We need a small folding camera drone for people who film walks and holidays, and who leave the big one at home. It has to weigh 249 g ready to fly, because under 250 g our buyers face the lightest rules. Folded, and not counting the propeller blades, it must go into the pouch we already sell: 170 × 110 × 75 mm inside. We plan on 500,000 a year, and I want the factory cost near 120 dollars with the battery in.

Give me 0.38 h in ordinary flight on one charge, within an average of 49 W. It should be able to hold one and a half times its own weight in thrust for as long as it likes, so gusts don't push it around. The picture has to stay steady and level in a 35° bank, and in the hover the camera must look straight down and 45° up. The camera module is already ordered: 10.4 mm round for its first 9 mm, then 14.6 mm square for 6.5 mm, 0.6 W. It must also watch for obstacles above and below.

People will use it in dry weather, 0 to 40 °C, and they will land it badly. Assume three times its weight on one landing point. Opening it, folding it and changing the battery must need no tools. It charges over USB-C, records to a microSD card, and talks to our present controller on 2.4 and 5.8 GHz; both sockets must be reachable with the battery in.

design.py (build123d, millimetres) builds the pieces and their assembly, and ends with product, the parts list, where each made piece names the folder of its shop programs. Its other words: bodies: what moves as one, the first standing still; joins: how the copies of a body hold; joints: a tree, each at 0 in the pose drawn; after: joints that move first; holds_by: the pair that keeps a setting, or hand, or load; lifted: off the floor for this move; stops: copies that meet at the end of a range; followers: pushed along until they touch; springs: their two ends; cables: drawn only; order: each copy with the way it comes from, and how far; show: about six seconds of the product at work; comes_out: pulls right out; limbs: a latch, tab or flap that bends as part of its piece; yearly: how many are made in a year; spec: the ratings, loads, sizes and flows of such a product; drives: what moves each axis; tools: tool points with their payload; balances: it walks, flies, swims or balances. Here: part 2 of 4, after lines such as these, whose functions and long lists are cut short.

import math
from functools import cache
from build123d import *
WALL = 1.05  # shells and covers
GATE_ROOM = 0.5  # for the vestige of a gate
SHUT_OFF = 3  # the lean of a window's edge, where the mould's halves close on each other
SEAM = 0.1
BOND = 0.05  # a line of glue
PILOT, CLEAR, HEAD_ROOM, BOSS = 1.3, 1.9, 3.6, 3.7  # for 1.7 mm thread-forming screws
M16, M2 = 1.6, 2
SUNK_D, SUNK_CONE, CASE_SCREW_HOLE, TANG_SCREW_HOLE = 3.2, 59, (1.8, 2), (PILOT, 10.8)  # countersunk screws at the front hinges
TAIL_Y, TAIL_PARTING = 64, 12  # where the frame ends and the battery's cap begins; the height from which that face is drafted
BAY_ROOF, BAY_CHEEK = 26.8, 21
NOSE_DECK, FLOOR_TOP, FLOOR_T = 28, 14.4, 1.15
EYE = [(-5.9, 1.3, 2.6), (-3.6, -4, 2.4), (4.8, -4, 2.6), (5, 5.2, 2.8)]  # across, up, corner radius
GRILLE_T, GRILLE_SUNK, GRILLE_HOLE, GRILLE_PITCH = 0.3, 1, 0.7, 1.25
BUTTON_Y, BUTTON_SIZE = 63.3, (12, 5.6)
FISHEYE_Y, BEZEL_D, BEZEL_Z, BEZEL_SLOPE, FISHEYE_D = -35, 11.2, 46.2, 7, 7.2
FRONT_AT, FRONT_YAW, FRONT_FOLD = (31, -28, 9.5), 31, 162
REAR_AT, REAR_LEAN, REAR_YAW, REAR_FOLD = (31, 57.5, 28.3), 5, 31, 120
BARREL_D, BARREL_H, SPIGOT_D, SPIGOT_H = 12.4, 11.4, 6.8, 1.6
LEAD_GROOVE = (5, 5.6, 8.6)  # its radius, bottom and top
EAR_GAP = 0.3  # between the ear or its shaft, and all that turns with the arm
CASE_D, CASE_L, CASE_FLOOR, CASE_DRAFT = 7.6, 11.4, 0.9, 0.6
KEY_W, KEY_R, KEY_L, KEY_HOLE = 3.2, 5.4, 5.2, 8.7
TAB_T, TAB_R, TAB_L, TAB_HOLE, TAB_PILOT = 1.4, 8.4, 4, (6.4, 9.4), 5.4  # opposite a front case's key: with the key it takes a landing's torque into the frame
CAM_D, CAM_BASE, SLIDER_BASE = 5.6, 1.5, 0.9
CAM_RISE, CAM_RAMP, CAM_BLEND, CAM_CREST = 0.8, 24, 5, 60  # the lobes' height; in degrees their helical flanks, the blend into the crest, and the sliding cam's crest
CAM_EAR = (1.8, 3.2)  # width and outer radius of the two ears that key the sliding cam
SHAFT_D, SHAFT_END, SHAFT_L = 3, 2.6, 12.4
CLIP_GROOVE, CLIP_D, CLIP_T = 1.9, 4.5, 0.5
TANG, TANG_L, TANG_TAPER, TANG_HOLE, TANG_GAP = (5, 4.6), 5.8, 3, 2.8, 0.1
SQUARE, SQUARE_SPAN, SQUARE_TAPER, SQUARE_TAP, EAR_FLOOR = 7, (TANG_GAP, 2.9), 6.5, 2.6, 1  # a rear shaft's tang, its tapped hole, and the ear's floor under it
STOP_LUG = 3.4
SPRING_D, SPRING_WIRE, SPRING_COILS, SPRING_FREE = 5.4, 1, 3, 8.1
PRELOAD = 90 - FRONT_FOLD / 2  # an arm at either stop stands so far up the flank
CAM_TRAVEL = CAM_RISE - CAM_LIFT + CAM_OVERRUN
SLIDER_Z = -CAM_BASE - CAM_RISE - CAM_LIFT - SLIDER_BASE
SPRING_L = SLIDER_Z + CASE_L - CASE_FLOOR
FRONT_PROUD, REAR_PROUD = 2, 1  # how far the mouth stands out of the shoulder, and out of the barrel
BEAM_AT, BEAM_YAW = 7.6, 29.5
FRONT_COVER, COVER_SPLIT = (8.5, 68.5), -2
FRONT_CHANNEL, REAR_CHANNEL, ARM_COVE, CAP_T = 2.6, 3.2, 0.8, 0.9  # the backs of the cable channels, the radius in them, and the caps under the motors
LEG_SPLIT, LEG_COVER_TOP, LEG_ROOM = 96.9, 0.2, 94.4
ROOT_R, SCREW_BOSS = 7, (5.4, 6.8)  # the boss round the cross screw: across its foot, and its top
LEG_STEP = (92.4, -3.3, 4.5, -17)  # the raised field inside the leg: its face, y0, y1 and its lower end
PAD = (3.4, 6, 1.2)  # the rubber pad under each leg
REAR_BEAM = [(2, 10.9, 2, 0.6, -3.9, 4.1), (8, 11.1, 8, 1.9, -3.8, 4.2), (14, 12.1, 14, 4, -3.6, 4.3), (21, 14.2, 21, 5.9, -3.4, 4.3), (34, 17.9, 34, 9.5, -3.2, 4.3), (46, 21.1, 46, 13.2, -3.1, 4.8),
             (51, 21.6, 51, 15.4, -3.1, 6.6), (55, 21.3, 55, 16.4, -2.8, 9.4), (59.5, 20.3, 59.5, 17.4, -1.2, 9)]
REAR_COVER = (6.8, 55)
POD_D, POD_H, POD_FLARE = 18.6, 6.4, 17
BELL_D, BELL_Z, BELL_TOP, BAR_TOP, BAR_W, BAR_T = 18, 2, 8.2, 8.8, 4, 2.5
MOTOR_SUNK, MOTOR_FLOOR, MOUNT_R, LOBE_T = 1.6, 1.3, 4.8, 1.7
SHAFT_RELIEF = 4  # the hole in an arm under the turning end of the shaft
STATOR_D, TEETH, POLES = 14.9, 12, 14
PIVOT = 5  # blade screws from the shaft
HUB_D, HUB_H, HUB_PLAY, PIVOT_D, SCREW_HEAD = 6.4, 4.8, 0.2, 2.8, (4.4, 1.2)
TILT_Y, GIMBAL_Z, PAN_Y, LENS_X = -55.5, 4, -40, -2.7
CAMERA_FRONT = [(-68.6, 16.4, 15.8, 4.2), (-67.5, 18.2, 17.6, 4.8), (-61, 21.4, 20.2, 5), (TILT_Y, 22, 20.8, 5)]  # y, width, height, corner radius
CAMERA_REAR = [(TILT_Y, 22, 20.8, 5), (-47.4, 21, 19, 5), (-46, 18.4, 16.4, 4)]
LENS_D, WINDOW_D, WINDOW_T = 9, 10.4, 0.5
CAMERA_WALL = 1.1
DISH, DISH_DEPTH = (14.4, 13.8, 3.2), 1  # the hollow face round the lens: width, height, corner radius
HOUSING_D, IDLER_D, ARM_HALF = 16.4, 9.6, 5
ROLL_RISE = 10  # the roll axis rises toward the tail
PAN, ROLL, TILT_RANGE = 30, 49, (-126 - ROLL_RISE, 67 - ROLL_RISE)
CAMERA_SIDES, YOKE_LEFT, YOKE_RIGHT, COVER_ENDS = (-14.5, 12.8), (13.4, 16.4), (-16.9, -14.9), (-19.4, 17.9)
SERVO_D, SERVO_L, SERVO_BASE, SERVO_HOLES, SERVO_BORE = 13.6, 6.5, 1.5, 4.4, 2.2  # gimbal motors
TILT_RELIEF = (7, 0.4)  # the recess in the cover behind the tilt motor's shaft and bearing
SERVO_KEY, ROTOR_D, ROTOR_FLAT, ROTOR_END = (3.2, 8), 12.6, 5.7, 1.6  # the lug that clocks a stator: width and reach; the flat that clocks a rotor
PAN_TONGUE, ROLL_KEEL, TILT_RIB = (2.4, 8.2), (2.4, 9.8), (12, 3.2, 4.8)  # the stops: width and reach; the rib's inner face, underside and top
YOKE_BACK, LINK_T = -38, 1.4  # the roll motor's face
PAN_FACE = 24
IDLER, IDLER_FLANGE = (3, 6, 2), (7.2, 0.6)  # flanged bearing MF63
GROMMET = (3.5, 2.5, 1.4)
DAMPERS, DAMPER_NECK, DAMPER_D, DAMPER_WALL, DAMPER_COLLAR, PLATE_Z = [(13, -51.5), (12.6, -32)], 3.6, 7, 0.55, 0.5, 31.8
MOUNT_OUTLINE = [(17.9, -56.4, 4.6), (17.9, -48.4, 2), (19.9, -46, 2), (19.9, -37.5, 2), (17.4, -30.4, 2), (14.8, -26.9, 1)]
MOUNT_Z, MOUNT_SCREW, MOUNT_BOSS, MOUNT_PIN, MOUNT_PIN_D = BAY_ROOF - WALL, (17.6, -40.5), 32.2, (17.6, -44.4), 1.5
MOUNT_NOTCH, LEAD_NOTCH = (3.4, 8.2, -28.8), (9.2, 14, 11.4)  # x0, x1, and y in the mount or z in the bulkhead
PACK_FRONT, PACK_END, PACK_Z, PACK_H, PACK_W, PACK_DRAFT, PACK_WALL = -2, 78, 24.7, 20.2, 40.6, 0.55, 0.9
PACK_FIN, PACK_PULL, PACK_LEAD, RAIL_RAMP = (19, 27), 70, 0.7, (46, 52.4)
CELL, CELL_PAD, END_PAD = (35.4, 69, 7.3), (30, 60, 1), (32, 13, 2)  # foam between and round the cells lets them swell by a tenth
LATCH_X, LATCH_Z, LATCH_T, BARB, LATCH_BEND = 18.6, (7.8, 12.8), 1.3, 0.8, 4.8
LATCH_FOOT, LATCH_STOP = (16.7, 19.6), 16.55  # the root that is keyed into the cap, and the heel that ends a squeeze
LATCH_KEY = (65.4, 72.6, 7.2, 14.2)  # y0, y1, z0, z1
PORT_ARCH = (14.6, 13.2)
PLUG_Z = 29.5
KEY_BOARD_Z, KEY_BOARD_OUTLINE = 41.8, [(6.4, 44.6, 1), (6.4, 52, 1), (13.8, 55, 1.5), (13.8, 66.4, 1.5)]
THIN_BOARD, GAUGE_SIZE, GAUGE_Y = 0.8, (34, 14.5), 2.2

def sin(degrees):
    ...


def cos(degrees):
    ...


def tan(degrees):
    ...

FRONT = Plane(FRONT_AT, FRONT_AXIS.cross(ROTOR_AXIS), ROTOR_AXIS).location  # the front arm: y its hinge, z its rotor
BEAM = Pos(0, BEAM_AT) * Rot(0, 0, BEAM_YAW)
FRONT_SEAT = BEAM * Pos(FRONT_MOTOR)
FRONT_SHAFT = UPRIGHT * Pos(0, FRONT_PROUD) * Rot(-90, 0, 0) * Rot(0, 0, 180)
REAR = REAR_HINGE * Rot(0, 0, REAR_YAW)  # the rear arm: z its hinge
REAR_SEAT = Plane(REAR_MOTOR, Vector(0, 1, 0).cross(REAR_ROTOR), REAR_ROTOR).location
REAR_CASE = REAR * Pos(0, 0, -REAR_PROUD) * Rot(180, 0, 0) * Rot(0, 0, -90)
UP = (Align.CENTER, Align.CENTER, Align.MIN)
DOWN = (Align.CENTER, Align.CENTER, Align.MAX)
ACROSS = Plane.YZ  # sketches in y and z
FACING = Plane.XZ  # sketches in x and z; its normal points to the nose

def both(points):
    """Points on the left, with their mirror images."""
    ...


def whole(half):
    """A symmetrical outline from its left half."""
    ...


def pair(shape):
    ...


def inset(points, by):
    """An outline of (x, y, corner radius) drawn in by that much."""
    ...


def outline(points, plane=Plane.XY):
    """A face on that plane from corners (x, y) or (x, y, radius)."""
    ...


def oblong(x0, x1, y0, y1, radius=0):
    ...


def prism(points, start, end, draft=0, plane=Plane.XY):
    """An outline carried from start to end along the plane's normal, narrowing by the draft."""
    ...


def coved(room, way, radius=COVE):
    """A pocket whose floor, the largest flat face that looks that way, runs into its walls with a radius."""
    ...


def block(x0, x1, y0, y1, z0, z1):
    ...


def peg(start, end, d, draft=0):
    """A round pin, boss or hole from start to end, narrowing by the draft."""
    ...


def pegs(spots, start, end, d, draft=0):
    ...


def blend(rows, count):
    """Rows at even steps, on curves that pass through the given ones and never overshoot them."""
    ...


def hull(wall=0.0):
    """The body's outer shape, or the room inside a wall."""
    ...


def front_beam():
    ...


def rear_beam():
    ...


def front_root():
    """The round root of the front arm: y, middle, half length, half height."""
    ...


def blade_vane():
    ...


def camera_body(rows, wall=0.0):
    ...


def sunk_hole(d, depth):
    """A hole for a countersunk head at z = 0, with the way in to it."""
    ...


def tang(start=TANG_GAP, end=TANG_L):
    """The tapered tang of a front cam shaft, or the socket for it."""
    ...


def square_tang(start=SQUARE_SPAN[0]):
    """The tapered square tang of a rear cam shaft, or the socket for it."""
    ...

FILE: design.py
def grille_holes():
    field, rows = outline(inset(EYE, 1.2)), range(-6, 7)
    spots = [(i * GRILLE_PITCH * cos(30), (j + i % 2 / 2) * GRILLE_PITCH) for i in rows for j in rows]
    return [spot for spot in spots if field.is_inside(spot)]


def make_nose_grille():
    with BuildPart() as grille:
        extrude(outline(EYE), GRILLE_T)
        with Locations(grille_holes()):
            Hole(GRILLE_HOLE / 2)
    return grille.part


SWITCH_H, BUTTON_TRAVEL, BUTTON_FLOAT = 1.9, 0.25, 0.25
SWITCH_TOP = KEY_BOARD_Z + THIN_BOARD + SWITCH_H


@cache
def make_power_button():
    """It lies on its switch, and a flange keeps it under the shell."""
    w, d, under = BUTTON_SIZE[0] / 2, BUTTON_SIZE[1] / 2, SWITCH_TOP + 0.5
    with BuildPart() as button:
        add(prism(oblong(-w, w, BUTTON_Y - d, BUTTON_Y + d, 1), under, 50, 0.6) & hull())
        add(prism(oblong(-w - 1.4, w + 1.4, BUTTON_Y - d + 0.3, BUTTON_Y + d - 0.8, 0.8), under, 48) & hull(WALL + BUTTON_FLOAT))
        add(peg((0, BUTTON_Y, under + 0.1), (0, BUTTON_Y, SWITCH_TOP), 1.7))
    return button.part


def make_fisheye_bezel():
    """Its lip follows the slope of the shell."""
    with BuildPart() as bezel:
        Cylinder(BEZEL_D / 2, 4, align=UP)
        add(Pos(0, 0, 1.6) * Rot(BEZEL_SLOPE, 0, 0) * (Solid.make_cone(BEZEL_D / 2 + 0.3, FISHEYE_D / 2 + 0.7, 0.8) + peg((0, 0, 0), (0, 0, -4), BEZEL_D + 0.6)), mode=Mode.INTERSECT)
        Hole(FISHEYE_D / 2 + BOND)
    return bezel.part


# ---------------------------------------------------------------- hinge cartridge

def sector(radius, middle, span, z0, z1):
    return Rot(0, 0, middle - span / 2) * Solid.make_cylinder(radius, z1 - z0, Plane.XY.offset(z0), span)


def stop_lug(z0, z1, reach=CASE_D):
    return block(-STOP_LUG / 2, STOP_LUG / 2, -reach, 0, z0, z1) & peg((0, 0, z0), (0, 0, z1), reach)


def cam_ears(play, z0, z1):
    width, radius = CAM_EAR
    return block(-5, 5, -width / 2 - play, width / 2 + play, z0, z1) & peg((0, 0, z0), (0, 0, z1), 2 * (radius + play))


@cache
def hinge_case(fold):
    """A cup with an outer key, two keyways for the sliding cam, and a step in its mouth whose ends are the arm's two stops."""
    shoulder_z, step = SLIDER_Z - CAM_TRAVEL, -CAM_BASE - 0.1
    with BuildPart() as case:
        add(peg((0, 0, 0), (0, 0, -CASE_L), CASE_D, CASE_DRAFT))
        add(prism(oblong(-KEY_W / 2, KEY_W / 2, 2, KEY_R, 0.3), KEY_L - CASE_L, -CASE_L, CASE_DRAFT))
        add(peg((0, 0, 0), (0, 0, shoulder_z), CAM_D + 0.1) + cam_ears(0.05, shoulder_z, 0), mode=Mode.SUBTRACT)
        add(peg((0, 0, shoulder_z), (0, 0, CASE_FLOOR - CASE_L), SPRING_D + 0.24, CASE_DRAFT), mode=Mode.SUBTRACT)
        add(peg((0, 0, 0), (0, 0, -CASE_L), SHAFT_END + 0.1), mode=Mode.SUBTRACT)
        add([sector(5, -90, fold, step, 0), *(Rot(0, 0, side * fold / 2) * stop_lug(step, 0, 10) for side in (1, -1))], mode=Mode.SUBTRACT)
    return case.part


def make_rear_hinge_case():
    return hinge_case(REAR_FOLD)


def front_case_as_moulded():
    return hinge_case(FRONT_FOLD) + prism(oblong(-TAB_T / 2, TAB_T / 2, -TAB_R, -3, 0.3), TAB_L - CASE_L, -CASE_L)


def make_front_hinge_case():
    y, z = TAB_HOLE
    with BuildPart() as case:
        add(front_case_as_moulded())
        add([peg((0, KEY_R + 1, -KEY_HOLE), (0, 0, -KEY_HOLE), M16), peg((-TAB_T, -y, -z), (TAB_T, -y, -z), CLEAR)], mode=Mode.SUBTRACT)
    return case.part


def cam_lobes(crest):
    """Two lobes that stand on z = 0 along x, with crests of so many degrees. Every radial line of a flank is level, so two cams bear face on face."""
    slope = CAM_RISE / CAM_RAMP
    drop = lambda a: slope * (a if a > CAM_BLEND else (a + CAM_BLEND) ** 2 / (4 * CAM_BLEND))

    def section(x):
        flanks = [[Vector(x, side * x * tan(crest / 2 + a), CAM_RISE - drop(a)) for a in range(-CAM_BLEND, CAM_RAMP + 2 * CAM_BLEND, CAM_BLEND)] for side in (1, -1)]
        curves = [Edge.make_spline(flank, parameters=list(range(len(flank)))) for flank in flanks]
        return Wire([curves[0], curves[1], *(Edge.make_line(flanks[0][k], flanks[1][k]) for k in (0, -1))])

    lobe = Solid.make_loft([section(0.4), section(CAM_EAR[1] + 0.2)], ruled=True)
    return [lobe, Rot(0, 0, 180) * lobe]


def cam_head(fold):
    """What both cam shafts share: the disc with its stop lug, the lobes, whose width times them for that fold, and the pin with the clip's groove."""
    with BuildPart() as head:
        add(block(-4, 4, -4, 4, -CAM_BASE, TANG_GAP))
        add([Pos(0, 0, -CAM_BASE) * Rot(180, 0, 0) * lobe for lobe in cam_lobes(fold + 2 * PRELOAD - 2 * CAM_RAMP - CAM_CREST)])
        add(peg((0, 0, TANG_GAP), (0, 0, -5), CAM_D), mode=Mode.INTERSECT)
        add(stop_lug(-CAM_BASE, TANG_GAP))
        add([peg((0, 0, -0.5), (0, 0, CASE_FLOOR + 0.3 - CASE_L), SHAFT_D), peg((0, 0, -0.5), (0, 0, -SHAFT_L), SHAFT_END)])
        add(tube(4, CLIP_GROOVE, -CASE_L - CLIP_T - 0.04, -CASE_L), mode=Mode.SUBTRACT)
    return head.part


def make_front_cam_shaft():
    with BuildPart() as shaft:
        add(cam_head(FRONT_FOLD))
        add(tang())
        add(peg((0, -3, TANG_HOLE), (0, 3, TANG_HOLE), 1.8), mode=Mode.SUBTRACT)
    return shaft.part


def rear_shaft_as_moulded():
    return cam_head(REAR_FOLD) + square_tang()


def make_rear_cam_shaft():
    end = SQUARE_SPAN[1]
    with BuildPart() as shaft:
        add(rear_shaft_as_moulded())
        add([peg((0, 0, end), (0, 0, end - SQUARE_TAP), M16), peg((0, 0, end), (0, 0, end - SQUARE_TAP - 0.5), M16 - 0.35)], mode=Mode.SUBTRACT)
    return shaft.part


def make_sliding_cam():
    """Its two ears key it in the case. The cartridge is filled with lithium grease with molybdenum disulphide; dry, it still turns up to a friction of 0.5."""
    with BuildPart() as cam:
        add(block(-4, 4, -4, 4, 0, SLIDER_BASE))
        add([Pos(0, 0, SLIDER_BASE) * lobe for lobe in cam_lobes(CAM_CREST)])
        add(peg((0, 0, 0), (0, 0, 5), CAM_D) + cam_ears(0, 0, 5), mode=Mode.INTERSECT)
        Hole(SHAFT_D / 2 + 0.05)
    return cam.part


def tube(outer, inner, z0, z1):
    return peg((0, 0, z0), (0, 0, z1), outer) - peg((0, 0, z0), (0, 0, z1), inner)


def make_hinge_spring():
    with BuildPart() as spring:
        with BuildSketch():
            Circle(SPRING_D / 2)
            Circle(SPRING_D / 2 - SPRING_WIRE, mode=Mode.SUBTRACT)
        extrude(amount=SPRING_L)
    return spring.part


def make_hinge_clip():
    with BuildPart() as clip:
        with BuildSketch():
            Circle(CLIP_D / 2)
            Circle(CLIP_GROOVE / 2, mode=Mode.SUBTRACT)
            Polygon((0, -0.8), (CLIP_D / 2, -1), (CLIP_D / 2, 1), (0, 0.8), align=None, mode=Mode.SUBTRACT)
        extrude(amount=CLIP_T)
    return clip.part


# ---------------------------------------------------------------- arms

MOUNT = [(MOUNT_R * cos(a), MOUNT_R * sin(a)) for a in (90, 210, 330)]
MOTOR_POCKET = [((MOUNT_R + 4) * cos(a), (MOUNT_R + 4) * sin(a), 2) for a in (90, 210, 330)]
# the same pocket in the front arm, drawn out to the well for the leads
FRONT_POCKET = [(-11, -4.4, 1), MOTOR_POCKET[2], MOTOR_POCKET[0], (-5.6, -0.9, 1), (-11, -0.9, 1)]
# under the motor: the room for its screws, which opens into the cable channel
FRONT_HOLLOW = [(-10.2, -4.4, 0.5), (11, -4.4, 1), (11, 1, 1.5), (4.8, 4.4, 3), (0, 7.4, 2), (-5.4, 4, 3), (-9, -0.4, 2), (-12.4, -0.8, 0.5), (-12.4, -3, 0.5), (-10.2, -3)]
FRONT_CAP_Z, PRY_D = CAP_T - 6, 2.6


def through_front(points, y0, y1, draft=0):
    """A side view of the front beam (x, z, radius) at the cover's split, carried along the hinge's direction from y0 to y1 across the beam."""
    at = lambda y, by: BEAM * Pos((y - COVER_SPLIT) * tan(BEAM_YAW), y) * outline(inset(points, by), FACING)
    return Solid.make_loft([at(y0, 0).outer_wire(), at(y1, abs(y1 - y0) * tan(draft) / cos(BEAM_YAW)).outer_wire()], ruled=True)


def into_leg(points, x0, x1, draft=0):
    """An end view of the leg (y, z, radius) at its cover's split, carried square to the hinge from x0 to x1 along the beam."""
    at = lambda x, by: BEAM * Pos(x, (LEG_SPLIT - x) * tan(BEAM_YAW)) * outline(inset(points, by), ACROSS)
    return Solid.make_loft([at(x0, 0).outer_wire(), at(x1, abs(x1 - x0) * tan(draft) / cos(BEAM_YAW)).outer_wire()], ruled=True)


def front_window(play=0.0):
    return through_front(inset([(FRONT_COVER[0], -7, 3), (FRONT_COVER[1], -7, 3), (FRONT_COVER[1], 2.9, 2.6), (FRONT_COVER[0], 3.7, 3)], play), COVER_SPLIT - play, -6, -1)


def front_channel():
    """The cable channel behind the cover."""
    channel = through_front([(FRONT_COVER[0] + 1.2, -4.2, 1.5), (FRONT_COVER[1] - 1, -4.2, 1.5), (FRONT_COVER[1] - 1, 2.65, 1.5), (FRONT_COVER[0] + 1.2, 3.4, 2.4)], COVER_SPLIT - 0.1, FRONT_CHANNEL, 1)
    return coved(channel, Plane(BEAM).y_dir, ARM_COVE)


def leg_window(play=0.0):
    return BEAM * block(LEG_SPLIT + play, 101, -7, 8, -28, LEG_COVER_TOP - play)


def leg_room():
    """The antenna's pocket, and the way to it from under the motor."""
    pocket = Solid.make_loft([(BEAM * outline([(y0, -25 + draft, 1), (y1 - 1.6, -25 + draft, 1), (y1, -23, 1), (y1, -0.4 - draft, 1), (y0, -0.4 - draft, 1)], ACROSS.offset(x))).outer_wire()
                              for x, y0, y1, draft in ((LEG_SPLIT + 0.2, -3.9, 4.9, 0), (LEG_ROOM, -2.25, 4.9, 0.05))], ruled=True)
    return coved(pocket, -Plane(BEAM).x_dir) + into_leg(oblong(-3.2, -0.4, -2.9, -0.6, 0.8), LEG_SPLIT + 0.1, 82.5, 0.7)

def cross_screw():
    """The head of the screw through the left front tang, in the arm's frame."""
    return FRONT.inverse() * FRONT_SHAFT * Pos(0, SCREW_BOSS[1] - 0.4, TANG_HOLE) * Rot(-90, 0, 0)


LEAD_EXIT = (4.8, -1.1)  # x and z at which the leads leave the front arm's face


def root_sockets():
    """In the front arm's face: room for the cartridge's mouth, the socket for its tang, and the leads' way."""
    x, z = LEAD_EXIT
    cartridge = FRONT.inverse() * FRONT_SHAFT * (tang(0, TANG_L + 0.2) + peg((0, 0, TANG_GAP), (0, 0, -FRONT_PROUD), CASE_D + 0.3, -1))
    return cartridge + prism(oblong(x - 1.1, x + 1.1, z - 1.5, z + 1.5, 0.7), 0, -8, 1, FACING)


def root_hollow():
    """Open below: it thins the root, and leads from the channel to the face."""
    return prism([(3.6, 5.8, 0.4), (5.8, 5.8, 0.6), (7, 8.2, 1), (7.1, 11.2), (10.8, 12.2), (10.8, 16, 0.4), (3, 11.4, 1), (1.2, 9.4, 0.4), (3.4, 8.6)], -8, 2.8, 1)


@cache
def front_arm_as_moulded():
    with BuildPart() as arm:
        add(front_beam())
        add(front_root())
        face, y0, y1, end = LEG_STEP
        add(BEAM * prism(oblong(face, face + 2, y0, y1, 0.5), -5.5, end, 1))
        x, y, _ = (cross_screw() * Pos(0, 0, 0.7)).position
        add(peg((x, y, 3.5), (x, y, SCREW_BOSS[1]), SCREW_BOSS[0], 7))
        add([BEAM * peg((71.3, -3.9, -0.4), (71.3, -3.9, z), 2.8, 8) for z in (1.9, -3.3)])  # a bumper for the folded blades
        add(FRONT_SEAT * peg((0, 0, MOTOR_SUNK), (0, 0, 5), BELL_D + 0.8, -30), mode=Mode.SUBTRACT)

        # the motor's pocket, its screws' pocket and the rebate of the cap
        add(FRONT_SEAT * prism(FRONT_POCKET, 0, 3), mode=Mode.SUBTRACT)
        add(FRONT_SEAT * prism(FRONT_HOLLOW, -MOTOR_FLOOR, -9, -1), mode=Mode.SUBTRACT)
        add(FRONT_SEAT * prism(inset(FRONT_HOLLOW, -0.6), FRONT_CAP_Z, -9), mode=Mode.SUBTRACT)
        add([FRONT_SEAT * hole for hole in (*pegs(MOUNT, 0.5, -2, 1.8), prism(oblong(-10.8, -7.2, -4.2, -1.1, 1), 0.5, -2), peg((0, 0, 0.5), (0, 0, -2), SHAFT_RELIEF))], mode=Mode.SUBTRACT)

        for hollow in (front_window(), front_channel(), leg_window(), leg_room(), root_sockets(), root_hollow()):
            add(hollow, mode=Mode.SUBTRACT)
    return arm.part


@cache
def make_left_front_arm():
    with BuildPart() as arm:
        add(front_arm_as_moulded())
        add(cross_screw() * sunk_hole(*TANG_SCREW_HOLE), mode=Mode.SUBTRACT)
    return arm.part


@cache
def make_left_front_cover():
    with BuildPart() as cover:
        add(front_beam())
        add(front_window(BOND), mode=Mode.INTERSECT)
        add(through_front([(FRONT_COVER[0] + 2, -4, 1.2), (FRONT_COVER[1] - 2, -4, 1.2), (FRONT_COVER[1] - 2, 2, 1.2), (FRONT_COVER[0] + 2, 2.7, 1.2)], COVER_SPLIT, COVER_SPLIT - 0.75, 30), mode=Mode.SUBTRACT)
    return cover.part


@cache
def make_left_leg_cover():
    with BuildPart() as cover:
        add(BEAM.inverse() * front_beam())
        add(BEAM.inverse() * leg_window(BOND), mode=Mode.INTERSECT)
        add(prism(oblong(-3.6, 4.8, -23.4, -1.6, 1), LEG_SPLIT, LEG_SPLIT + 0.45, 30, ACROSS), mode=Mode.SUBTRACT)
    return cover.part


@cache
def make_front_cap():
    """It hides the motor's screws, and has a notch to prise it out by; its tongue ends short, for the gate's vestige."""
    rim = inset(FRONT_HOLLOW, -0.6 + BOND)
    tip = min(x for x, *_ in rim) + GATE_ROOM
    with BuildPart() as cap:
        extrude(outline([(max(x, tip), y, radius) for x, y, radius in rim]), CAP_T)
        add(peg((0, -5.3, 0), (0, -5.3, CAP_T), PRY_D), mode=Mode.SUBTRACT)
    return cap.part


def make_foot_pad():
    with BuildPart() as pad:
        with BuildSketch():
            RectangleRounded(PAD[0], PAD[1], 1)
        extrude(amount=PAD[2])
    return pad.part


def rear_side_view(x0, x1, below, above, radius):
    """An outline (x, z) that follows the rear beam between two stations, so far under its belly and its back."""
    rows = [row for row in blend(REAR_BEAM, 200) if x0 <= row[0] <= x1]
    rows = [rows[k * (len(rows) - 1) // 6] for k in range(7)]
    return [*((r[0], r[3] - below, radius * (k in (0, 6))) for k, r in enumerate(rows)), *((r[0], r[1] - above, radius * (k in (0, 6))) for k, r in enumerate(rows[::-1]))]


def rear_window(play=0.0):
    return prism(inset(rear_side_view(*REAR_COVER, 1.5, 1.35, 1.5), play), -COVER_SPLIT - 0.3 + play, 6, -1, FACING)


def rear_channel():
    """The cable channel behind the cover."""
    side = [(x, z, radius or 6) for x, z, radius in rear_side_view(REAR_COVER[0] + 0.8, REAR_COVER[1] - 0.6, -1.3, 1.6, 1.1)]
    return coved(prism(side, -COVER_SPLIT - 0.2, -REAR_CHANNEL, 1, FACING), (0, 1, 0), ARM_COVE)


def lead_groove():
    """The motor's lead lies in this groove round the barrel, and enters the arm through the cover."""
    radius, z0, z1 = LEAD_GROOVE
    return (tube(2 * radius + 5, 2 * radius, z0, z1) & block(-9, 9, -9, -2.7, 0, 12)) + prism([(4, z0), (12, z0 + 1), (13.4, z1 + 0.6), (4, z1)], 1, 6, plane=FACING).cut(peg((0, 0, 0), (0, 0, 12), 2 * radius), block(0, 6.4, -2.7, 0, 0, 12))


def pod_pockets():
    """From above the motor's pocket, and from below its screws' pocket with the cap's rebate."""
    turned = REAR_SEAT * Rot(0, 0, 180)
    under = MOTOR_SUNK - POD_H
    top = turned * prism(inset(MOTOR_POCKET, 0.05), 0, MOTOR_SUNK + 1, -POD_FLARE)
    bottom = REAR_SEAT * (peg((0, 0, -MOTOR_FLOOR), (0, 0, under), 13.4, -POD_FLARE) + peg((0, 0, under + CAP_T), (0, 0, under - 1), 15.9, -POD_FLARE))
    through = lambda x, y, d: Pos((turned * Pos(x, y, -MOTOR_FLOOR / 2)).position) * peg((0, 0, -1.6), (0, 0, 1.6), d)
    return top, bottom, [*(through(x, y, 2.15) for x, y in MOUNT), through(0, 0, SHAFT_RELIEF)]


REAR_WELL = (53.4, 1.6)


def lead_well():
    """From the rear motor's pocket along a slot, and down into the channel."""
    return Pos(REAR_WELL) * Rot(0, 0, 29) * (prism(oblong(-1.3, 6, -1.3, 1.3, 1.2), 26, 20.3, 1) + prism(oblong(-2.1, 1.35, -1.35, 1.35, 1.2), 26, 18.6, 1))


def case_pocket():
    """The cartridge's pocket in the barrel, with its keyway and room for its clip and its stop lug."""
    floor = -CASE_L - 2 * BOND
    lug_room = peg((0, 0, 0), (0, 0, -CAM_BASE - EAR_GAP), CASE_D + 2 * EAR_GAP, CASE_DRAFT)
    return REAR.inverse() * REAR_CASE * (peg((0, 0, 0), (0, 0, floor), CASE_D + 2 * BOND, CASE_DRAFT) + prism(oblong(-KEY_W / 2 - 0.12, KEY_W / 2 + 0.12, 2, KEY_R + 0.15), 0, floor, CASE_DRAFT)
                                         + peg((0, 0, 0), (0, 0, -CASE_L - CLIP_T - 0.3), CLIP_D + 0.5) + peg((0, 0, 0), (0, 0, -SHAFT_L - 0.3), SHAFT_END + 0.8) + block(-KEY_W / 2, KEY_W / 2, 2, 7.4, -REAR_PROUD - 1.2, 0) + lug_room)


def pod():
    """The rear motor's seat, with a bumper at the arm's tip."""
    with BuildPart() as part:
        with Locations((0, 0, MOTOR_SUNK)):
            Cylinder(POD_D / 2, POD_H, align=DOWN)
        chamfer(part.edges().filter_by(GeomType.CIRCLE), 0.35)
        add(peg((POD_D / 2 - 2, 0, MOTOR_SUNK - POD_H / 2), (POD_D / 2 + 1.7, 0, MOTOR_SUNK - POD_H / 2), 5.2, 18))
    return part.part


@cache
def make_left_rear_arm():
    with BuildPart() as arm:
        Cylinder(BARREL_D / 2, BARREL_H, align=(Align.CENTER, Align.CENTER, Align.MIN))
        fillet(arm.edges().filter_by(GeomType.CIRCLE), 0.4)
        add(peg((0, 0, BARREL_H), (0, 0, BARREL_H + SPIGOT_H), SPIGOT_D, 6))
        add(rear_beam())
        add(REAR_SEAT * pod())
        add(REAR_SEAT * peg((0, 0, MOTOR_SUNK), (0, 0, 6), BELL_D + 1, -35), mode=Mode.SUBTRACT)

        top, bottom, holes = pod_pockets()
        add([top, bottom, *holes, lead_well()], mode=Mode.SUBTRACT)
        add([rear_window(), rear_channel(), lead_groove(), case_pocket()], mode=Mode.SUBTRACT)
    return arm.part


@cache
def make_left_rear_cover():
    with BuildPart() as cover:
        add(rear_beam())
        add(rear_window(BOND), mode=Mode.INTERSECT)
        add(lead_groove(), mode=Mode.SUBTRACT)
        add(prism(rear_side_view(15, REAR_COVER[1] - 5, -1.2, 2.4, 0.8), -COVER_SPLIT - 0.3, -COVER_SPLIT + 0.25, 30, FACING), mode=Mode.SUBTRACT)
    return cover.part


def make_rear_cap():
    """It hides the motor's screws, and has a notch to prise it out by."""
    with BuildPart() as cap:
        Cone(7.9 + CAP_T * tan(POD_FLARE), 7.9, CAP_T, align=(Align.CENTER, Align.CENTER, Align.MIN))
        add(peg((8.2, 0, 0), (8.2, 0, CAP_T), PRY_D), mode=Mode.SUBTRACT)
    return cap.part


def handed(left):
    with BuildPart() as right:
        add(left)
        mirror(about=Plane.YZ, mode=Mode.REPLACE)
    return right.part


def make_right_front_arm():
    return handed(make_left_front_arm())


def make_right_front_cover():
    return handed(make_left_front_cover())


def make_right_leg_cover():
    return handed(make_left_leg_cover())


def make_right_rear_arm():
    return handed(make_left_rear_arm())


def make_right_rear_cover():
    return handed(make_left_rear_cover())


def make_antenna():
    with BuildPart() as antenna:
        Box(0.6, 3.2, 20, align=DOWN)
    return antenna.part


# ---------------------------------------------------------------- rotors


def make_motor_base():
    """Three tapped lobes and the bearings' tube."""
    with BuildPart() as base:
        with BuildSketch():
            Circle(3.5)
            with PolarLocations(MOUNT_R / 2, 3, 90):
                SlotCenterToCenter(MOUNT_R, 3.4)
        extrude(amount=LOBE_T)
        Cylinder(2.7, 5.9, align=UP)
        Hole(2)
        with Locations(MOUNT):
            Hole(M16 / 2)
    return base.part


def make_motor_stator():
    with BuildPart() as stator:
        with BuildSketch(Plane.XY.offset(2.9)):
            Circle(STATOR_D / 2)
            Circle(STATOR_D / 2 - 0.5, mode=Mode.SUBTRACT)
            with PolarLocations(STATOR_D / 2, TEETH, 180 / TEETH):
                Rectangle(2, 0.9, mode=Mode.SUBTRACT)
            with PolarLocations(5.2, TEETH):
                Rectangle(4, 1)
            Circle(3.6)
            Circle(2.7, mode=Mode.SUBTRACT)
        extrude(amount=2.5)
    return stator.part


def make_motor_winding():
    """Twelve coils, and the ring of wire that links them."""
    with BuildPart() as winding:
        with BuildSketch(Plane.YZ.offset(3.9)) as coil:
            with Locations((0, 4.15)):
                RectangleRounded(1.9, 3.9, 0.8)
                Rectangle(1, 2.5, mode=Mode.SUBTRACT)
        one = extrude(amount=2.9, mode=Mode.PRIVATE)
        with PolarLocations(0, TEETH):
            add(one)
        add(tube(8.6, 7.2, 2.3, 2.8))
    return winding.part


def make_motor_bell():
    with BuildPart() as bell:
        with BuildSketch(Plane.XZ):
            r = BELL_D / 2
            Polygon((r - 0.6, BELL_Z), (r, BELL_Z), (r, BELL_TOP - 0.4), (r - 0.4, BELL_TOP), (r - 1.2, BELL_TOP), (r - 1.2, 6.5), (r - 0.6, 6.5), align=None)
        revolve(axis=Axis.Z)
        with BuildSketch(Plane.XY.offset(BAR_TOP)):
            Circle(BELL_D / 2 - 0.9)
            Rectangle(BELL_D, BAR_W, mode=Mode.INTERSECT)
            with Locations((PIVOT, 0), (-PIVOT, 0)):
                Circle(M2 / 2, mode=Mode.SUBTRACT)
        extrude(amount=-BAR_T)
        add(pegs([(PIVOT, 0), (-PIVOT, 0)], BAR_TOP, BAR_TOP - 0.5, M2 + 0.1), mode=Mode.SUBTRACT)
        # the shaft and its collar
        add([peg((0, 0, 0.1), (0, 0, BAR_TOP + 0.1), 1.5), peg((0, 0, 0.15), (0, 0, 0.95), 2.6), peg((0, 0, 5.95), (0, 0, 6.5), 2.4)])
    return bell.part


def make_motor_magnets():
    with BuildPart() as magnets:
        add(tube(BELL_D - 1.2, STATOR_D + 0.3, 2.6, 6.5))
        with Locations((0, 0, 6)), PolarLocations(STATOR_D / 2, POLES):
            Box(3, 0.7, 4, align=DOWN, mode=Mode.SUBTRACT)
    return magnets.part


def make_motor_bearing():
    """1.5 x 4 x 2, shielded."""
    with BuildPart() as bearing:
        Cylinder(2, 2, align=UP)
        Hole(0.78)
    return bearing.part


@cache
def make_ccw_blade():
    with BuildPart() as blade:
        add(peg((0, 0, 2.4), (0, 0, 0), HUB_D, 1) + peg((0, 0, 2.4), (0, 0, HUB_H), HUB_D, 1))
        add(blade_vane())
        add(peg((0, 0, HUB_H), (0, 0, HUB_H - SCREW_HEAD[1]), SCREW_HEAD[0] + 0.25) + peg((0, 0, 0), (0, 0, HUB_H), PIVOT_D + 0.15, 0.6), mode=Mode.SUBTRACT)
    return blade.part


def make_cw_blade():
    with BuildPart() as blade:
        add(make_ccw_blade())
        mirror(about=Plane.XZ, mode=Mode.REPLACE)
    return blade.part


M2_PITCH = 0.4
M2_BLANK = M2 - 0.65 * M2_PITCH
PIVOT_L, PIVOT_THREAD, RECESS = HUB_H - SCREW_HEAD[1] + HUB_PLAY, BAR_T, (2, 0.55, 0.8)


def cross_recess():
    a, b = RECESS[0] / 2, RECESS[1] / 2
    return [(sx * x, sy * y) for sx, sy, run in ((1, 1, 1), (-1, 1, -1), (-1, -1, 1), (1, -1, -1)) for x, y in [(a, b), (b, b), (b, a)][::run]]


def make_blade_screw():
    """A shoulder screw; z = 0 at the shoulder, which bears on the bell."""
    top = PIVOT_L + SCREW_HEAD[1]
    with BuildPart() as screw:
        with BuildSketch(Plane.XZ):
            Polygon((0, -PIVOT_THREAD), (M2 / 2 - 0.2, -PIVOT_THREAD), (M2 / 2, 0.2 - PIVOT_THREAD), (M2 / 2, -M2_PITCH), (M2_BLANK / 2, -M2_PITCH), (M2_BLANK / 2, 0), (PIVOT_D / 2, 0), (PIVOT_D / 2, PIVOT_L), (SCREW_HEAD[0] / 2, PIVOT_L),
                    (SCREW_HEAD[0] / 2, top - 0.2), (SCREW_HEAD[0] / 2 - 0.2, top), (0, top), align=None)
        revolve(axis=Axis.Z)
        add(prism(cross_recess(), top, top - RECESS[2]), mode=Mode.SUBTRACT)
    return screw.part


# ---------------------------------------------------------------- gimbal

TILT = Pos(0, TILT_Y, GIMBAL_Z)
YOKE = TILT * Rot(ROLL_RISE, 0, 0) * TILT.inverse()  # the frame in which the pan arm and the yoke are drawn
TILT_FACE = YOKE_LEFT[1] - SERVO_L
ROLL_BASE, PAN_BASE = YOKE_BACK + SERVO_L, PAN_FACE + SERVO_L
SERVOS = [Pos(0, PAN_Y, PAN_BASE) * Rot(180, 0, 0), YOKE * Pos(0, ROLL_BASE, GIMBAL_Z) * Rot(90, 0, 0), YOKE * TILT * Pos(YOKE_LEFT[1], 0) * Rot(0, -90, 0)]  # pan, roll, tilt
SERVO_SCREWS = [(SERVO_HOLES, 0), (-SERVO_HOLES, 0)]


def along_tilt(x0, x1, d, draft=0):
    return peg((x0, TILT_Y, GIMBAL_Z), (x1, TILT_Y, GIMBAL_Z), d, draft)


def along_roll(y0, y1, d, draft=0):
    return peg((0, y0, GIMBAL_Z), (0, y1, GIMBAL_Z), d, draft)


def stator_key(play=0.0, depth=SERVO_BASE):
    return block(-SERVO_KEY[0] / 2 - play, SERVO_KEY[0] / 2 + play, 5, SERVO_KEY[1] + 8 * play, 0, depth)


def stator_seat(depth):
    """The bore for a stator's base, with its lead-in."""
    return peg((0, 0, 0), (0, 0, depth), SERVO_D + 2 * BOND) + peg((0, 0, depth - 0.3), (0, 0, depth), SERVO_D + 2 * BOND, -30)


def rotor_flat(play=0.0):
    return block(-5, 5, ROTOR_FLAT + play, 7, SERVO_L - ROTOR_END + 2 * play, SERVO_L)


def make_servo_stator():
    """A gimbal motor's base with its lug, bearing tube and nine wound teeth."""
    with BuildPart() as stator:
        Cylinder(SERVO_D / 2, SERVO_BASE, align=UP)
        add(stator_key())
        Cylinder(3.5, 4.6, align=UP)
        with Locations((0, 0, 3.3)), PolarLocations(4.2, 9):
            Box(1.8, 1.9, 2.4)
        Hole(3)
    return stator.part


def make_servo_rotor():
    """Its cup with the magnets and a flat, and the hollow shaft."""
    with BuildPart() as rotor:
        with BuildSketch(Plane.XZ):
            r, top = ROTOR_D / 2, SERVO_L - ROTOR_END
            Polygon((SERVO_BORE / 2, 0.1), (1.5, 0.1), (1.5, 4.6), (1.9, 4.6), (1.9, top), (5.4, top), (5.4, SERVO_BASE + 0.3), (r, SERVO_BASE + 0.3), (r, SERVO_L - 0.3), (r - 0.3, SERVO_L), (SERVO_BORE / 2, SERVO_L), align=None)
        revolve(axis=Axis.Z)
        add([*pegs(SERVO_SCREWS, SERVO_L, top, M16), rotor_flat()], mode=Mode.SUBTRACT)
    return rotor.part


def make_servo_bearing():
    """3 x 6 x 2."""
    with BuildPart() as bearing:
        Cylinder(3, 2, align=UP)
        Hole(1.53)
    return bearing.part


def make_gimbal_mount():
    """The base of the gimbal module: it carries the dampers, and two pins and two screws fix it under the nose deck."""
    x0, x1, y = MOUNT_NOTCH
    with BuildPart() as mount:
        extrude(outline(whole(MOUNT_OUTLINE), Plane.XY.offset(MOUNT_Z)), WALL)
        add(pegs(both([MOUNT_PIN]), BAY_ROOF, NOSE_DECK - 0.1, MOUNT_PIN_D, 6))
        add([peg((0, PAN_Y, MOUNT_Z), (0, PAN_Y, BAY_ROOF), HOUSING_D + 3), prism(oblong(x0, x1, y, -20, 1), MOUNT_Z, BAY_ROOF)], mode=Mode.SUBTRACT)
        add(pegs(both(DAMPERS), MOUNT_Z, BAY_ROOF, DAMPER_NECK) + pegs(both([MOUNT_SCREW]), MOUNT_Z, BAY_ROOF, CLEAR), mode=Mode.SUBTRACT)
    return mount.part


def make_gimbal_plate():
    """It stands on the four dampers, and holds the pan motor in its cup, whose two legs stop the pan arm's tongue."""
    (x0, y0), (x1, y1) = DAMPERS
    face, foot = PAN_TONGUE[0] / 2, PAN_FACE - LINK_T + 0.2
    leg = Pos(0, PAN_Y) * Rot(0, 0, PAN) * prism([(face, -7.15), (face, -8.3), (3.9, -7.4), (3.9, -6.1)], foot, PLATE_Z + 0.1, -0.6)
    with BuildPart() as plate:
        extrude(outline(whole([(x0 + 2.9, y0 - 2.9, 2.8), (x0 + 2.9, y0 + 3, 2), (10.5, PAN_Y - 2, 3), (x1 + 2.9, y1 - 3, 2), (x1 + 2.9, y1 + 2.9, 2.8)]), Plane.XY.offset(PLATE_Z)), WALL)
        add(peg((0, PAN_Y, PLATE_Z), (0, PAN_Y, PAN_BASE - SERVO_BASE), SERVO_D + 2.9, 1))
        add(pair(leg))
        add(SERVOS[0] * (stator_seat(SERVO_BASE) + stator_key(BOND)), mode=Mode.SUBTRACT)
        add([peg((0, PAN_Y, PAN_FACE), (0, PAN_Y, PLATE_Z + WALL), 11), *pegs(both(DAMPERS), PLATE_Z, PLATE_Z + WALL, DAMPER_NECK)], mode=Mode.SUBTRACT)
    return plate.part


def damper_bore():
    """The hollow of a damper, with the bores of both necks."""
    h, bore, start = PLATE_Z - BAY_ROOF, DAMPER_NECK / 2 - DAMPER_WALL, DAMPER_COLLAR + 0.42
    with BuildPart() as hollow:
        with BuildSketch(Plane.XZ):
            with BuildLine():
                Polyline((bore, start), (bore, -20), (0, -20), (0, 20), (bore, 20), (bore, h - start))
                ThreePointArc((bore, start), (DAMPER_D / 2 - DAMPER_WALL, h / 2), (bore, h - start))
            make_face()
        revolve(axis=Axis.Z)
    return hollow.part


def make_damper():
    """A thin hollow ball of 30 Shore A silicone with a collar, neck and head at each end; z = 0 on the mount.
    Each gives 0.43 N/mm along its axis and 0.18 across: the gimbal bounces at 40 Hz and sways at 26, against 103 Hz from a hovering rotor."""
    h, neck = PLATE_Z - BAY_ROOF, DAMPER_NECK / 2
    rim, root = neck + 0.6, neck + 0.2
    end = [(root, DAMPER_COLLAR), (rim, DAMPER_COLLAR - 0.2), (rim, 0), (neck, 0), (neck, -WALL), (rim, -WALL), (rim, -WALL - 0.4), (neck, -WALL - 1), (0, -WALL - 1)]
    with BuildPart() as damper:
        with BuildSketch(Plane.XZ):
            with BuildLine():
                Polyline(*end, *[(r, h - z) for r, z in end[::-1]])
                ThreePointArc(end[0], (DAMPER_D / 2, h / 2), (root, h - DAMPER_COLLAR))
            make_face()
        revolve(axis=Axis.Z)
        add(damper_bore(), mode=Mode.SUBTRACT)
    return damper.part


PAN_CABLE_Z, PAN_ARM_BACK = GIMBAL_Z + 11, ROLL_BASE + 1.2
PAN_PLATE = YOKE.inverse() * SERVOS[0] * Pos(0, 0, SERVO_L)  # the pan motor's face; z points down
YOKE_KNEE, YOKE_CABLE_Y = -44, -46.4
GROMMETS = [Pos(0, PAN_ARM_BACK - 0.3, PAN_CABLE_Z) * Rot(90, 0, 0), PAN_PLATE, Pos(YOKE_RIGHT[0] + 0.3, YOKE_CABLE_Y, GIMBAL_Z) * Rot(0, 90, 0), Pos(0, YOKE_BACK, GIMBAL_Z) * Rot(90, 0, 0)]  # two in the pan arm, two in the yoke


def grommet_hole():
    return peg((0, 0, -0.5), (0, 0, GROMMET[2] + 0.9), GROMMET[0] + 2 * BOND)


def make_grommet():
    with BuildPart() as grommet:
        Cylinder(GROMMET[0] / 2, GROMMET[2], align=UP)
        Hole(GROMMET[1] / 2)
    return grommet.part


@cache
def pan_arm_as_cast():
    """From the pan motor's face, back and down to the ring round the roll motor. The tongue in front is the pan's stop, and the keel below the roll's."""
    depth, back, r = SERVO_BASE + 0.6, PAN_ARM_BACK, SERVO_D / 2
    half, ridge = ROLL_KEEL[0] / 2, GIMBAL_Z - ARM_HALF / cos(ROLL)
    keel = [(0, ridge, 0.3), *whole([(half, ridge - half * tan(ROLL)), (half, GIMBAL_Z - ROLL_KEEL[1], 0.3)])]
    with BuildPart() as arm:
        add(prism(whole([(6.4, GIMBAL_Z), (5, GIMBAL_Z + 10, 4), (r, GIMBAL_Z + 14), (r, GIMBAL_Z + 20)]), -back, -back + 2, plane=FACING))
        add(PAN_PLATE * prism(whole([(r, r, r - 0.1), (r, -r - 3)]), 0, LINK_T))
        add(PAN_PLATE * block(-PAN_TONGUE[0] / 2, PAN_TONGUE[0] / 2, 5, PAN_TONGUE[1], 0, LINK_T))
        add([PAN_PLATE * block(-9, 9, -20, 20, -9, 0), block(-9, 9, back, 0, 0, 40)], mode=Mode.SUBTRACT)
        add(along_roll(back, ROLL_BASE - depth, HOUSING_D))
        add(prism(keel, LINK_T - YOKE_BACK - 0.2, -back, -1, FACING))
        add(YOKE.inverse() * SERVOS[1] * (stator_seat(depth) + stator_key(BOND, depth)), mode=Mode.SUBTRACT)
        add([along_roll(ROLL_BASE, back, SERVO_D - 2), GROMMETS[0] * grommet_hole()], mode=Mode.SUBTRACT)
    return arm.part


def make_pan_arm():
    with BuildPart() as arm:
        add(pan_arm_as_cast())
        add([PAN_PLATE * hole for hole in (*pegs(SERVO_SCREWS, 0, LINK_T, 1.8), grommet_hole())], mode=Mode.SUBTRACT)
    return arm.part


def yoke_plan():
    """The yoke from above: its inner face, drafted toward the nose, then its outer."""
    nose = TILT_Y - 9
    flare = (YOKE_KNEE + 0.6 - nose) * tan(SHUT_OFF) - 0.4
    inner = [(YOKE_LEFT[0] + flare, nose), (YOKE_LEFT[0] - 0.4, YOKE_KNEE + 0.6, 2), (9, YOKE_BACK - LINK_T, 2), (-10.2, YOKE_BACK - LINK_T, 2), (YOKE_RIGHT[1] + 0.4, YOKE_KNEE, 2), (YOKE_RIGHT[1] - flare, nose)]
    outer = [(YOKE_RIGHT[0], nose), (YOKE_RIGHT[0], YOKE_KNEE + 0.4, 2), (-11, YOKE_BACK, 3), (10.2, YOKE_BACK, 3), (YOKE_LEFT[1], YOKE_KNEE, 2), (YOKE_LEFT[1], nose)]
    return inner, outer


def yoke_bores():
    """Seats of the tilt motor, with its lead-in, and the idler bearing, each with its shoulder, and the cable's way."""
    slot = prism(oblong(TILT_Y, YOKE_CABLE_Y + 0.8, GIMBAL_Z - 1, GIMBAL_Z + 1, 0.9), 12, 17, plane=ACROSS)
    seat = TILT * Pos(YOKE_LEFT[1] - SERVO_BASE, 0) * Rot(0, 90, 0) * (stator_seat(SERVO_BASE) + stator_key(BOND))
    flange = along_tilt(-18, YOKE_RIGHT[0] + IDLER_FLANGE[1], IDLER_FLANGE[0] + 0.1)
    return [along_tilt(TILT_RIB[0] - 0.5, 17, ROTOR_D + 0.4).fuse(seat, slot), along_tilt(-18, -14, IDLER[1] + 0.04) + flange, GROMMETS[2] * grommet_hole()]


def tilt_rib(inner=TILT_RIB[0]):
    """The tilt's stop, inside the yoke's left arm."""
    return block(inner, YOKE_LEFT[0] + 0.3, TILT_Y + 2, YOKE_KNEE + 2, GIMBAL_Z + TILT_RIB[1], GIMBAL_Z + TILT_RIB[2])


def tilt_rebate():
    """The arc of the camera's hub that passes this rib."""
    inner, (down, up) = TILT_RIB[0] - 0.2, (angle + ROLL_RISE for angle in TILT_RANGE)
    middle = math.degrees(math.asin(sum(TILT_RIB[1:]) / (HOUSING_D - 2)))
    ends = [TILT * Rot(angle, 0, 0) * TILT.inverse() * tilt_rib(inner) for angle in (down, up)]
    return (TILT * ACROSS.location * sector(HOUSING_D, middle + (down + up) / 2, up - down, inner, YOKE_LEFT[0] + 0.3)).fuse(*ends)


def side_outline(d):
    """A side housing in y and z: round in front, tapering to the yoke's knee."""
    r = d / 2
    return [(TILT_Y - r, GIMBAL_Z - r, r - 0.3), (TILT_Y + 3, GIMBAL_Z - r, 3), (YOKE_KNEE - 0.3, GIMBAL_Z - ARM_HALF + 0.6, 1.5), (YOKE_KNEE - 0.3, GIMBAL_Z + ARM_HALF - 0.6, 1.5), (TILT_Y + 3, GIMBAL_Z + r, 3), (TILT_Y - r, GIMBAL_Z + r, r - 0.3)]


@cache
def yoke_as_cast():
    inner, outer = yoke_plan()
    with BuildPart() as yoke:
        add(prism([(TILT_Y + 2, GIMBAL_Z - ARM_HALF - 0.35), (YOKE_BACK, GIMBAL_Z - ARM_HALF), (YOKE_BACK, GIMBAL_Z + ARM_HALF), (TILT_Y + 2, GIMBAL_Z + ARM_HALF + 0.35)], -20, 20, plane=ACROSS))
        add([prism(side_outline(HOUSING_D), 10, 20, plane=ACROSS), prism(side_outline(IDLER_D), -20, -10, plane=ACROSS)])
        add(prism(inner + outer, GIMBAL_Z - 9, GIMBAL_Z + 9), mode=Mode.INTERSECT)
        add([along_roll(YOKE_BACK, YOKE_BACK - LINK_T, SERVO_D + 1), tilt_rib()])
        add([*yoke_bores(), GROMMETS[3] * grommet_hole()], mode=Mode.SUBTRACT)
    return yoke.part


def make_roll_yoke():
    with BuildPart() as yoke:
        add(yoke_as_cast())
        add([YOKE.inverse() * SERVOS[1] * hole for hole in pegs(SERVO_SCREWS, SERVO_L, SERVO_L + LINK_T, 1.8)], mode=Mode.SUBTRACT)
    return yoke.part


def make_tilt_cover():
    with BuildPart() as cover:
        extrude(outline(side_outline(HOUSING_D), ACROSS.offset(YOKE_LEFT[1])), COVER_ENDS[1] - YOKE_LEFT[1])
        chamfer(cover.faces().sort_by(Axis.X)[-1].edges(), 0.4)
        add(along_tilt(YOKE_LEFT[1], YOKE_LEFT[1] + TILT_RELIEF[1], TILT_RELIEF[0], SHUT_OFF), mode=Mode.SUBTRACT)
    return cover.part


def make_idler_cover():
    with BuildPart() as cover:
        extrude(outline(side_outline(IDLER_D), ACROSS.offset(YOKE_RIGHT[0])), COVER_ENDS[0] - YOKE_RIGHT[0])
        chamfer(cover.faces().sort_by(Axis.X)[0].edges(), 0.5)
        add(prism(inset(side_outline(IDLER_D), 1.15), YOKE_RIGHT[0], COVER_ENDS[0] + 0.95, plane=ACROSS), mode=Mode.SUBTRACT)
    return cover.part


def make_idler_outer_ring():
    with BuildPart() as race:
        add([tube(IDLER[1], 4.5, 0, IDLER[2]), tube(IDLER_FLANGE[0], 4.5, 0, IDLER_FLANGE[1])])
    return race.part


def make_idler_inner_ring():
    with BuildPart() as race:
        add(tube(4.44, IDLER[0], 0, IDLER[2]))
    return race.part


PIN_L, PIN_BORE, PIN_LEAD = 5.1, 1.8, 0.15


def make_idler_pin():
    """Hollow, for the camera's lead, and flush with the bearing, so that the lead has room to turn; z = 0 at its outer end."""
    with BuildPart() as pin:
        Cylinder(IDLER[0] / 2 - 0.01, PIN_L, align=DOWN)
        chamfer(pin.edges().sort_by(Axis.Z)[0], PIN_LEAD)
        Hole(PIN_BORE / 2)
    return pin.part


def make_pin_liner():
    """It keeps the cable off the pin's edges."""
    with BuildPart() as liner:
        add(tube(PIN_BORE - 2 * BOND, 1.4, -PIN_L, 0))
    return liner.part

def beside_camera(x, draft, half_height):
    """All that lies to the right of a face at x, which is drafted to the nose and to the tail."""
    return prism([(x, TILT_Y), (x + 15 * tan(draft), TILT_Y + 15), (-20, TILT_Y + 15), (-20, TILT_Y - 15), (x + 15 * tan(draft), TILT_Y - 15)], GIMBAL_Z - half_height, GIMBAL_Z + half_height)


def camera_half(rows, y0, y1, rooms):
    """One shell of the camera, with half of each hub and half of the sockets for the tilt motor and the idler pin."""
    half = block(-30, 30, y0, y1, -20, 30)
    with BuildPart() as shell:
        add(camera_body(rows))
        add([(along_tilt(5, CAMERA_SIDES[1], HOUSING_D) + along_tilt(6.5, 11, HOUSING_D + 2.3, 17)) & half, along_tilt(-10, CAMERA_SIDES[0], IDLER_D + 1) & half])
        add(camera_body(rooms, CAMERA_WALL) - beside_camera(-10.8, 2, 2.8), mode=Mode.SUBTRACT)
        add(beside_camera(CAMERA_SIDES[0], 1.5, 9), mode=Mode.SUBTRACT)
        add([along_tilt(TILT_FACE, 14, ROTOR_D + 2 * BOND) - SERVOS[2] * rotor_flat(BOND), along_tilt(5, 14, 9), tilt_rebate()], mode=Mode.SUBTRACT)
        add([along_tilt(-16, YOKE_RIGHT[0] + PIN_L, IDLER[0] + 0.06), along_tilt(-16, -10, PIN_BORE)], mode=Mode.SUBTRACT)
    return shell.part


FACE_Y = CAMERA_FRONT[0][0]
WINDOW_Y = FACE_Y + DISH_DEPTH + 1.2
MODULE_Y, LENS_L, SENSOR_BLOCK, SENSOR_PAD = WINDOW_Y + WINDOW_T, 9, (14.6, 6.5), (9, 9, 0.5)
MODULE_BACK = MODULE_Y + LENS_L + SENSOR_BLOCK[1]
FACE_ROOM, SENSOR_ROOM = [(FACE_Y + 1.8, 18.2, 17.6, 4.8), *CAMERA_FRONT[2:]], [CAMERA_REAR[0], (-47.2, 20.4, 18.4, 5)]


def lens_peg(y0, y1, d, draft=0):
    return peg((LENS_X, y0, GIMBAL_Z), (LENS_X, y1, GIMBAL_Z), d, draft)


def lens_square(width, height, radius):
    return oblong(LENS_X - width / 2, LENS_X + width / 2, GIMBAL_Z - height / 2, GIMBAL_Z + height / 2, radius)


def make_camera_front():
    flank, bore = SENSOR_BLOCK[0] / 2 + BOND, LENS_D + 0.3
    with BuildPart() as shell:
        add(camera_half(CAMERA_FRONT, -80, TILT_Y, FACE_ROOM))
        # a collar for the window and the lens, and four ribs that square the sensor
        add(lens_peg(FACE_Y + 1, WINDOW_Y + 2.7, WINDOW_D + 2.5))
        for side in (1, -1):
            rib = [(y, GIMBAL_Z + side * z) for y, z in ((TILT_Y, flank + 0.03), (TILT_Y, 9.6), (-61, 9.3), (FACE_Y + 1.5, 8), (FACE_Y + 1.5, flank - 0.2))]
            add([prism(rib, -20, 20, plane=ACROSS) & prism(oblong(x - WALL / 2, x + WALL / 2, -20, 20), -TILT_Y, -FACE_Y, -0.7, FACING) for x in (LENS_X - 3, LENS_X + 3)])
        dish = [outline(lens_square(*size), FACING.offset(-y)).outer_wire() for size, y in ((DISH, FACE_Y), ((bore - 0.4, bore - 0.4, bore / 2 - 0.5), FACE_Y + DISH_DEPTH))]
        add(Solid.make_loft(dish, ruled=True), mode=Mode.SUBTRACT)
        add([lens_peg(FACE_Y, WINDOW_Y + 1, bore + 0.2, 6), lens_peg(WINDOW_Y, WINDOW_Y + 2.7, WINDOW_D + 2 * BOND)], mode=Mode.SUBTRACT)
    return shell.part


def sensor_pocket(wall=0.0):
    """The hollow of the pedestal behind the sensor, open to the tail."""
    side = SENSOR_PAD[0] - 2.2 + 2 * wall
    return prism(lens_square(side, side, 1 + wall), -MODULE_BACK - SENSOR_PAD[2] - 1.2 + wall, -CAMERA_REAR[-1][0] - 0.5, -4, FACING)


def make_camera_rear():
    """Die-cast, as the sensor's heat sink: a hollow pedestal presses the thermal pad on the module's back."""
    with BuildPart() as shell:
        add(camera_half(CAMERA_REAR, TILT_Y, -30, SENSOR_ROOM))
        add(prism(lens_square(SENSOR_PAD[0], SENSOR_PAD[1], 1.2), -MODULE_BACK - SENSOR_PAD[2], -SENSOR_ROOM[1][0] - 0.2, -4, FACING))
        add(sensor_pocket(), mode=Mode.SUBTRACT)
        for k in range(5):
            x = LENS_X + 2.7 * (k - 2)
            add(prism([(-52.5, GIMBAL_Z + 9.6), (-46.6, GIMBAL_Z + 8), (-46.6, GIMBAL_Z + 9.4, 0.6), (-52.5, GIMBAL_Z + 10)], x - 0.6, x + 0.6, plane=ACROSS))
    return shell.part


def make_camera_window():
    with BuildPart() as window:
        Cylinder(WINDOW_D / 2, WINDOW_T, align=UP)
    return window.part


def make_camera_module():
    """Lens, sensor and inertial sensor on their board; z = 0 at the lens' rim, looking toward -z."""
    with BuildPart() as module:
        Cylinder(WINDOW_D / 2, LENS_L, align=UP)
        with BuildSketch(Plane.XY.offset(LENS_L)):
            RectangleRounded(SENSOR_BLOCK[0], SENSOR_BLOCK[0], 3)
        extrude(amount=SENSOR_BLOCK[1])
        Cone(4.2, 2.4, 1.6, align=UP, mode=Mode.SUBTRACT)
        with Locations((0, 0, 3.6)):
            Sphere(3)
    return module.part



PACK_REAR = PACK_END - PACK_WALL
CELL_REAR, LATCH_ROOT, LATCH_END, RIM_H = PACK_REAR - END_PAD[2], PACK_REAR - 2.6, PACK_REAR - BOND, 1.2
CELL_FRONT = CELL_REAR - CELL[1]
PACK = oblong(-PACK_W / 2, PACK_W / 2, PACK_Z - PACK_H / 2, PACK_Z + PACK_H / 2, 3.2)
PLUG, PLUG_PITCH, PLUG_WAYS = (20.4, 4.4), 2.2, 9  # three blades for each pole, two for the gauge and one for the thermistor


def pack_under(y):
    return PACK_Z - PACK_H / 2 + (PACK_REAR - y) * tan(PACK_DRAFT)


def pack_over(y):
    """The height of a guide above the battery."""
    return 2 * PACK_Z - pack_under(y) + 0.2


def make_battery_sleeve():
    with BuildPart() as sleeve:
        add(prism(PACK, -PACK_REAR, -PACK_FRONT, PACK_DRAFT, FACING))
        chamfer(sleeve.faces().sort_by(Axis.Y)[0].edges(), PACK_LEAD)
        add(coved(prism(inset(PACK, PACK_WALL), -PACK_REAR, -PACK_FRONT - PACK_WALL, PACK_DRAFT, FACING), (0, -1, 0)), mode=Mode.SUBTRACT)
        add(block(-PLUG[0] / 2 - 0.1, PLUG[0] / 2 + 0.1, PACK_FRONT - 1, PACK_FRONT + 2, PLUG_Z - PLUG[1] / 2 - 0.1, PLUG_Z + PLUG[1] / 2 + 0.1), mode=Mode.SUBTRACT)
    return sleeve.part


# The battery's cap: y, bottom, half width there, top, half width there
CAP_ROWS = [(TAIL_Y + 0.15, 4.6, 22.3, 40.3, 24.3), (PACK_END - 2.2, 5.9, 21.9, 37.6, 22.6), (PACK_END - 0.6, 6.5, 21.5, 36.6, 22), (PACK_END, 7.3, 20.8, 35.8, 21.2)]


def key_notch(reach=26):
    _, y1, z0, z1 = LATCH_KEY
    mouth = SEAM + (y1 + 1.2 - TAIL_Y) * tan(SHUT_OFF)
    return prism([(TAIL_Y - 1, z0 - mouth), (y1 + 0.2, z0 - SEAM, 1), (y1 + 0.2, z1 + SEAM, 1), (TAIL_Y - 1, z1 + mouth)], 19, reach, plane=ACROSS)


def cap_body(wall=0.0):
    rows = [CAP_ROWS[0], (PACK_REAR, 6.3, 21.8, 37, 22.4)] if wall else CAP_ROWS
    x, z = PORT_ARCH
    section = lambda y, z0, w0, z1, w1: whole([(x + (y - TAIL_Y) * 0.02, z + (y - TAIL_Y) * 0.02, 1), (x + (y - TAIL_Y) * 0.02, z0, 1.5), (w0, z0, 3), (w1, z1, 4.6)])
    return Solid.make_loft([outline(inset(section(*row), wall), FACING.offset(-row[0])).outer_wire() for row in rows], ruled=True)


@cache
def make_battery_cap():
    with BuildPart() as cap:
        add(cap_body())
        add(cap_body(PACK_WALL), mode=Mode.SUBTRACT)
        # a rim that locates the sleeve, and a socket for each latch
        add(prism(inset(PACK, PACK_WALL + 0.1), -PACK_REAR, RIM_H - PACK_REAR, plane=FACING) - prism(inset(PACK, PACK_WALL + 1), -PACK_REAR, RIM_H - PACK_REAR, plane=FACING))
        add([pad & cap_body(PACK_WALL / 2) for pad in pair(block(PORT_ARCH[0], 23, LATCH_ROOT, PACK_REAR, 5, LATCH_Z[1] + 1.1))])
        add(pair(block(LATCH_FOOT[0] - BOND, LATCH_FOOT[1] + BOND, LATCH_ROOT, PACK_REAR, LATCH_Z[0] - BOND, LATCH_Z[1] + BOND)), mode=Mode.SUBTRACT)
        add(pair(key_notch()), mode=Mode.SUBTRACT)
    return cap.part
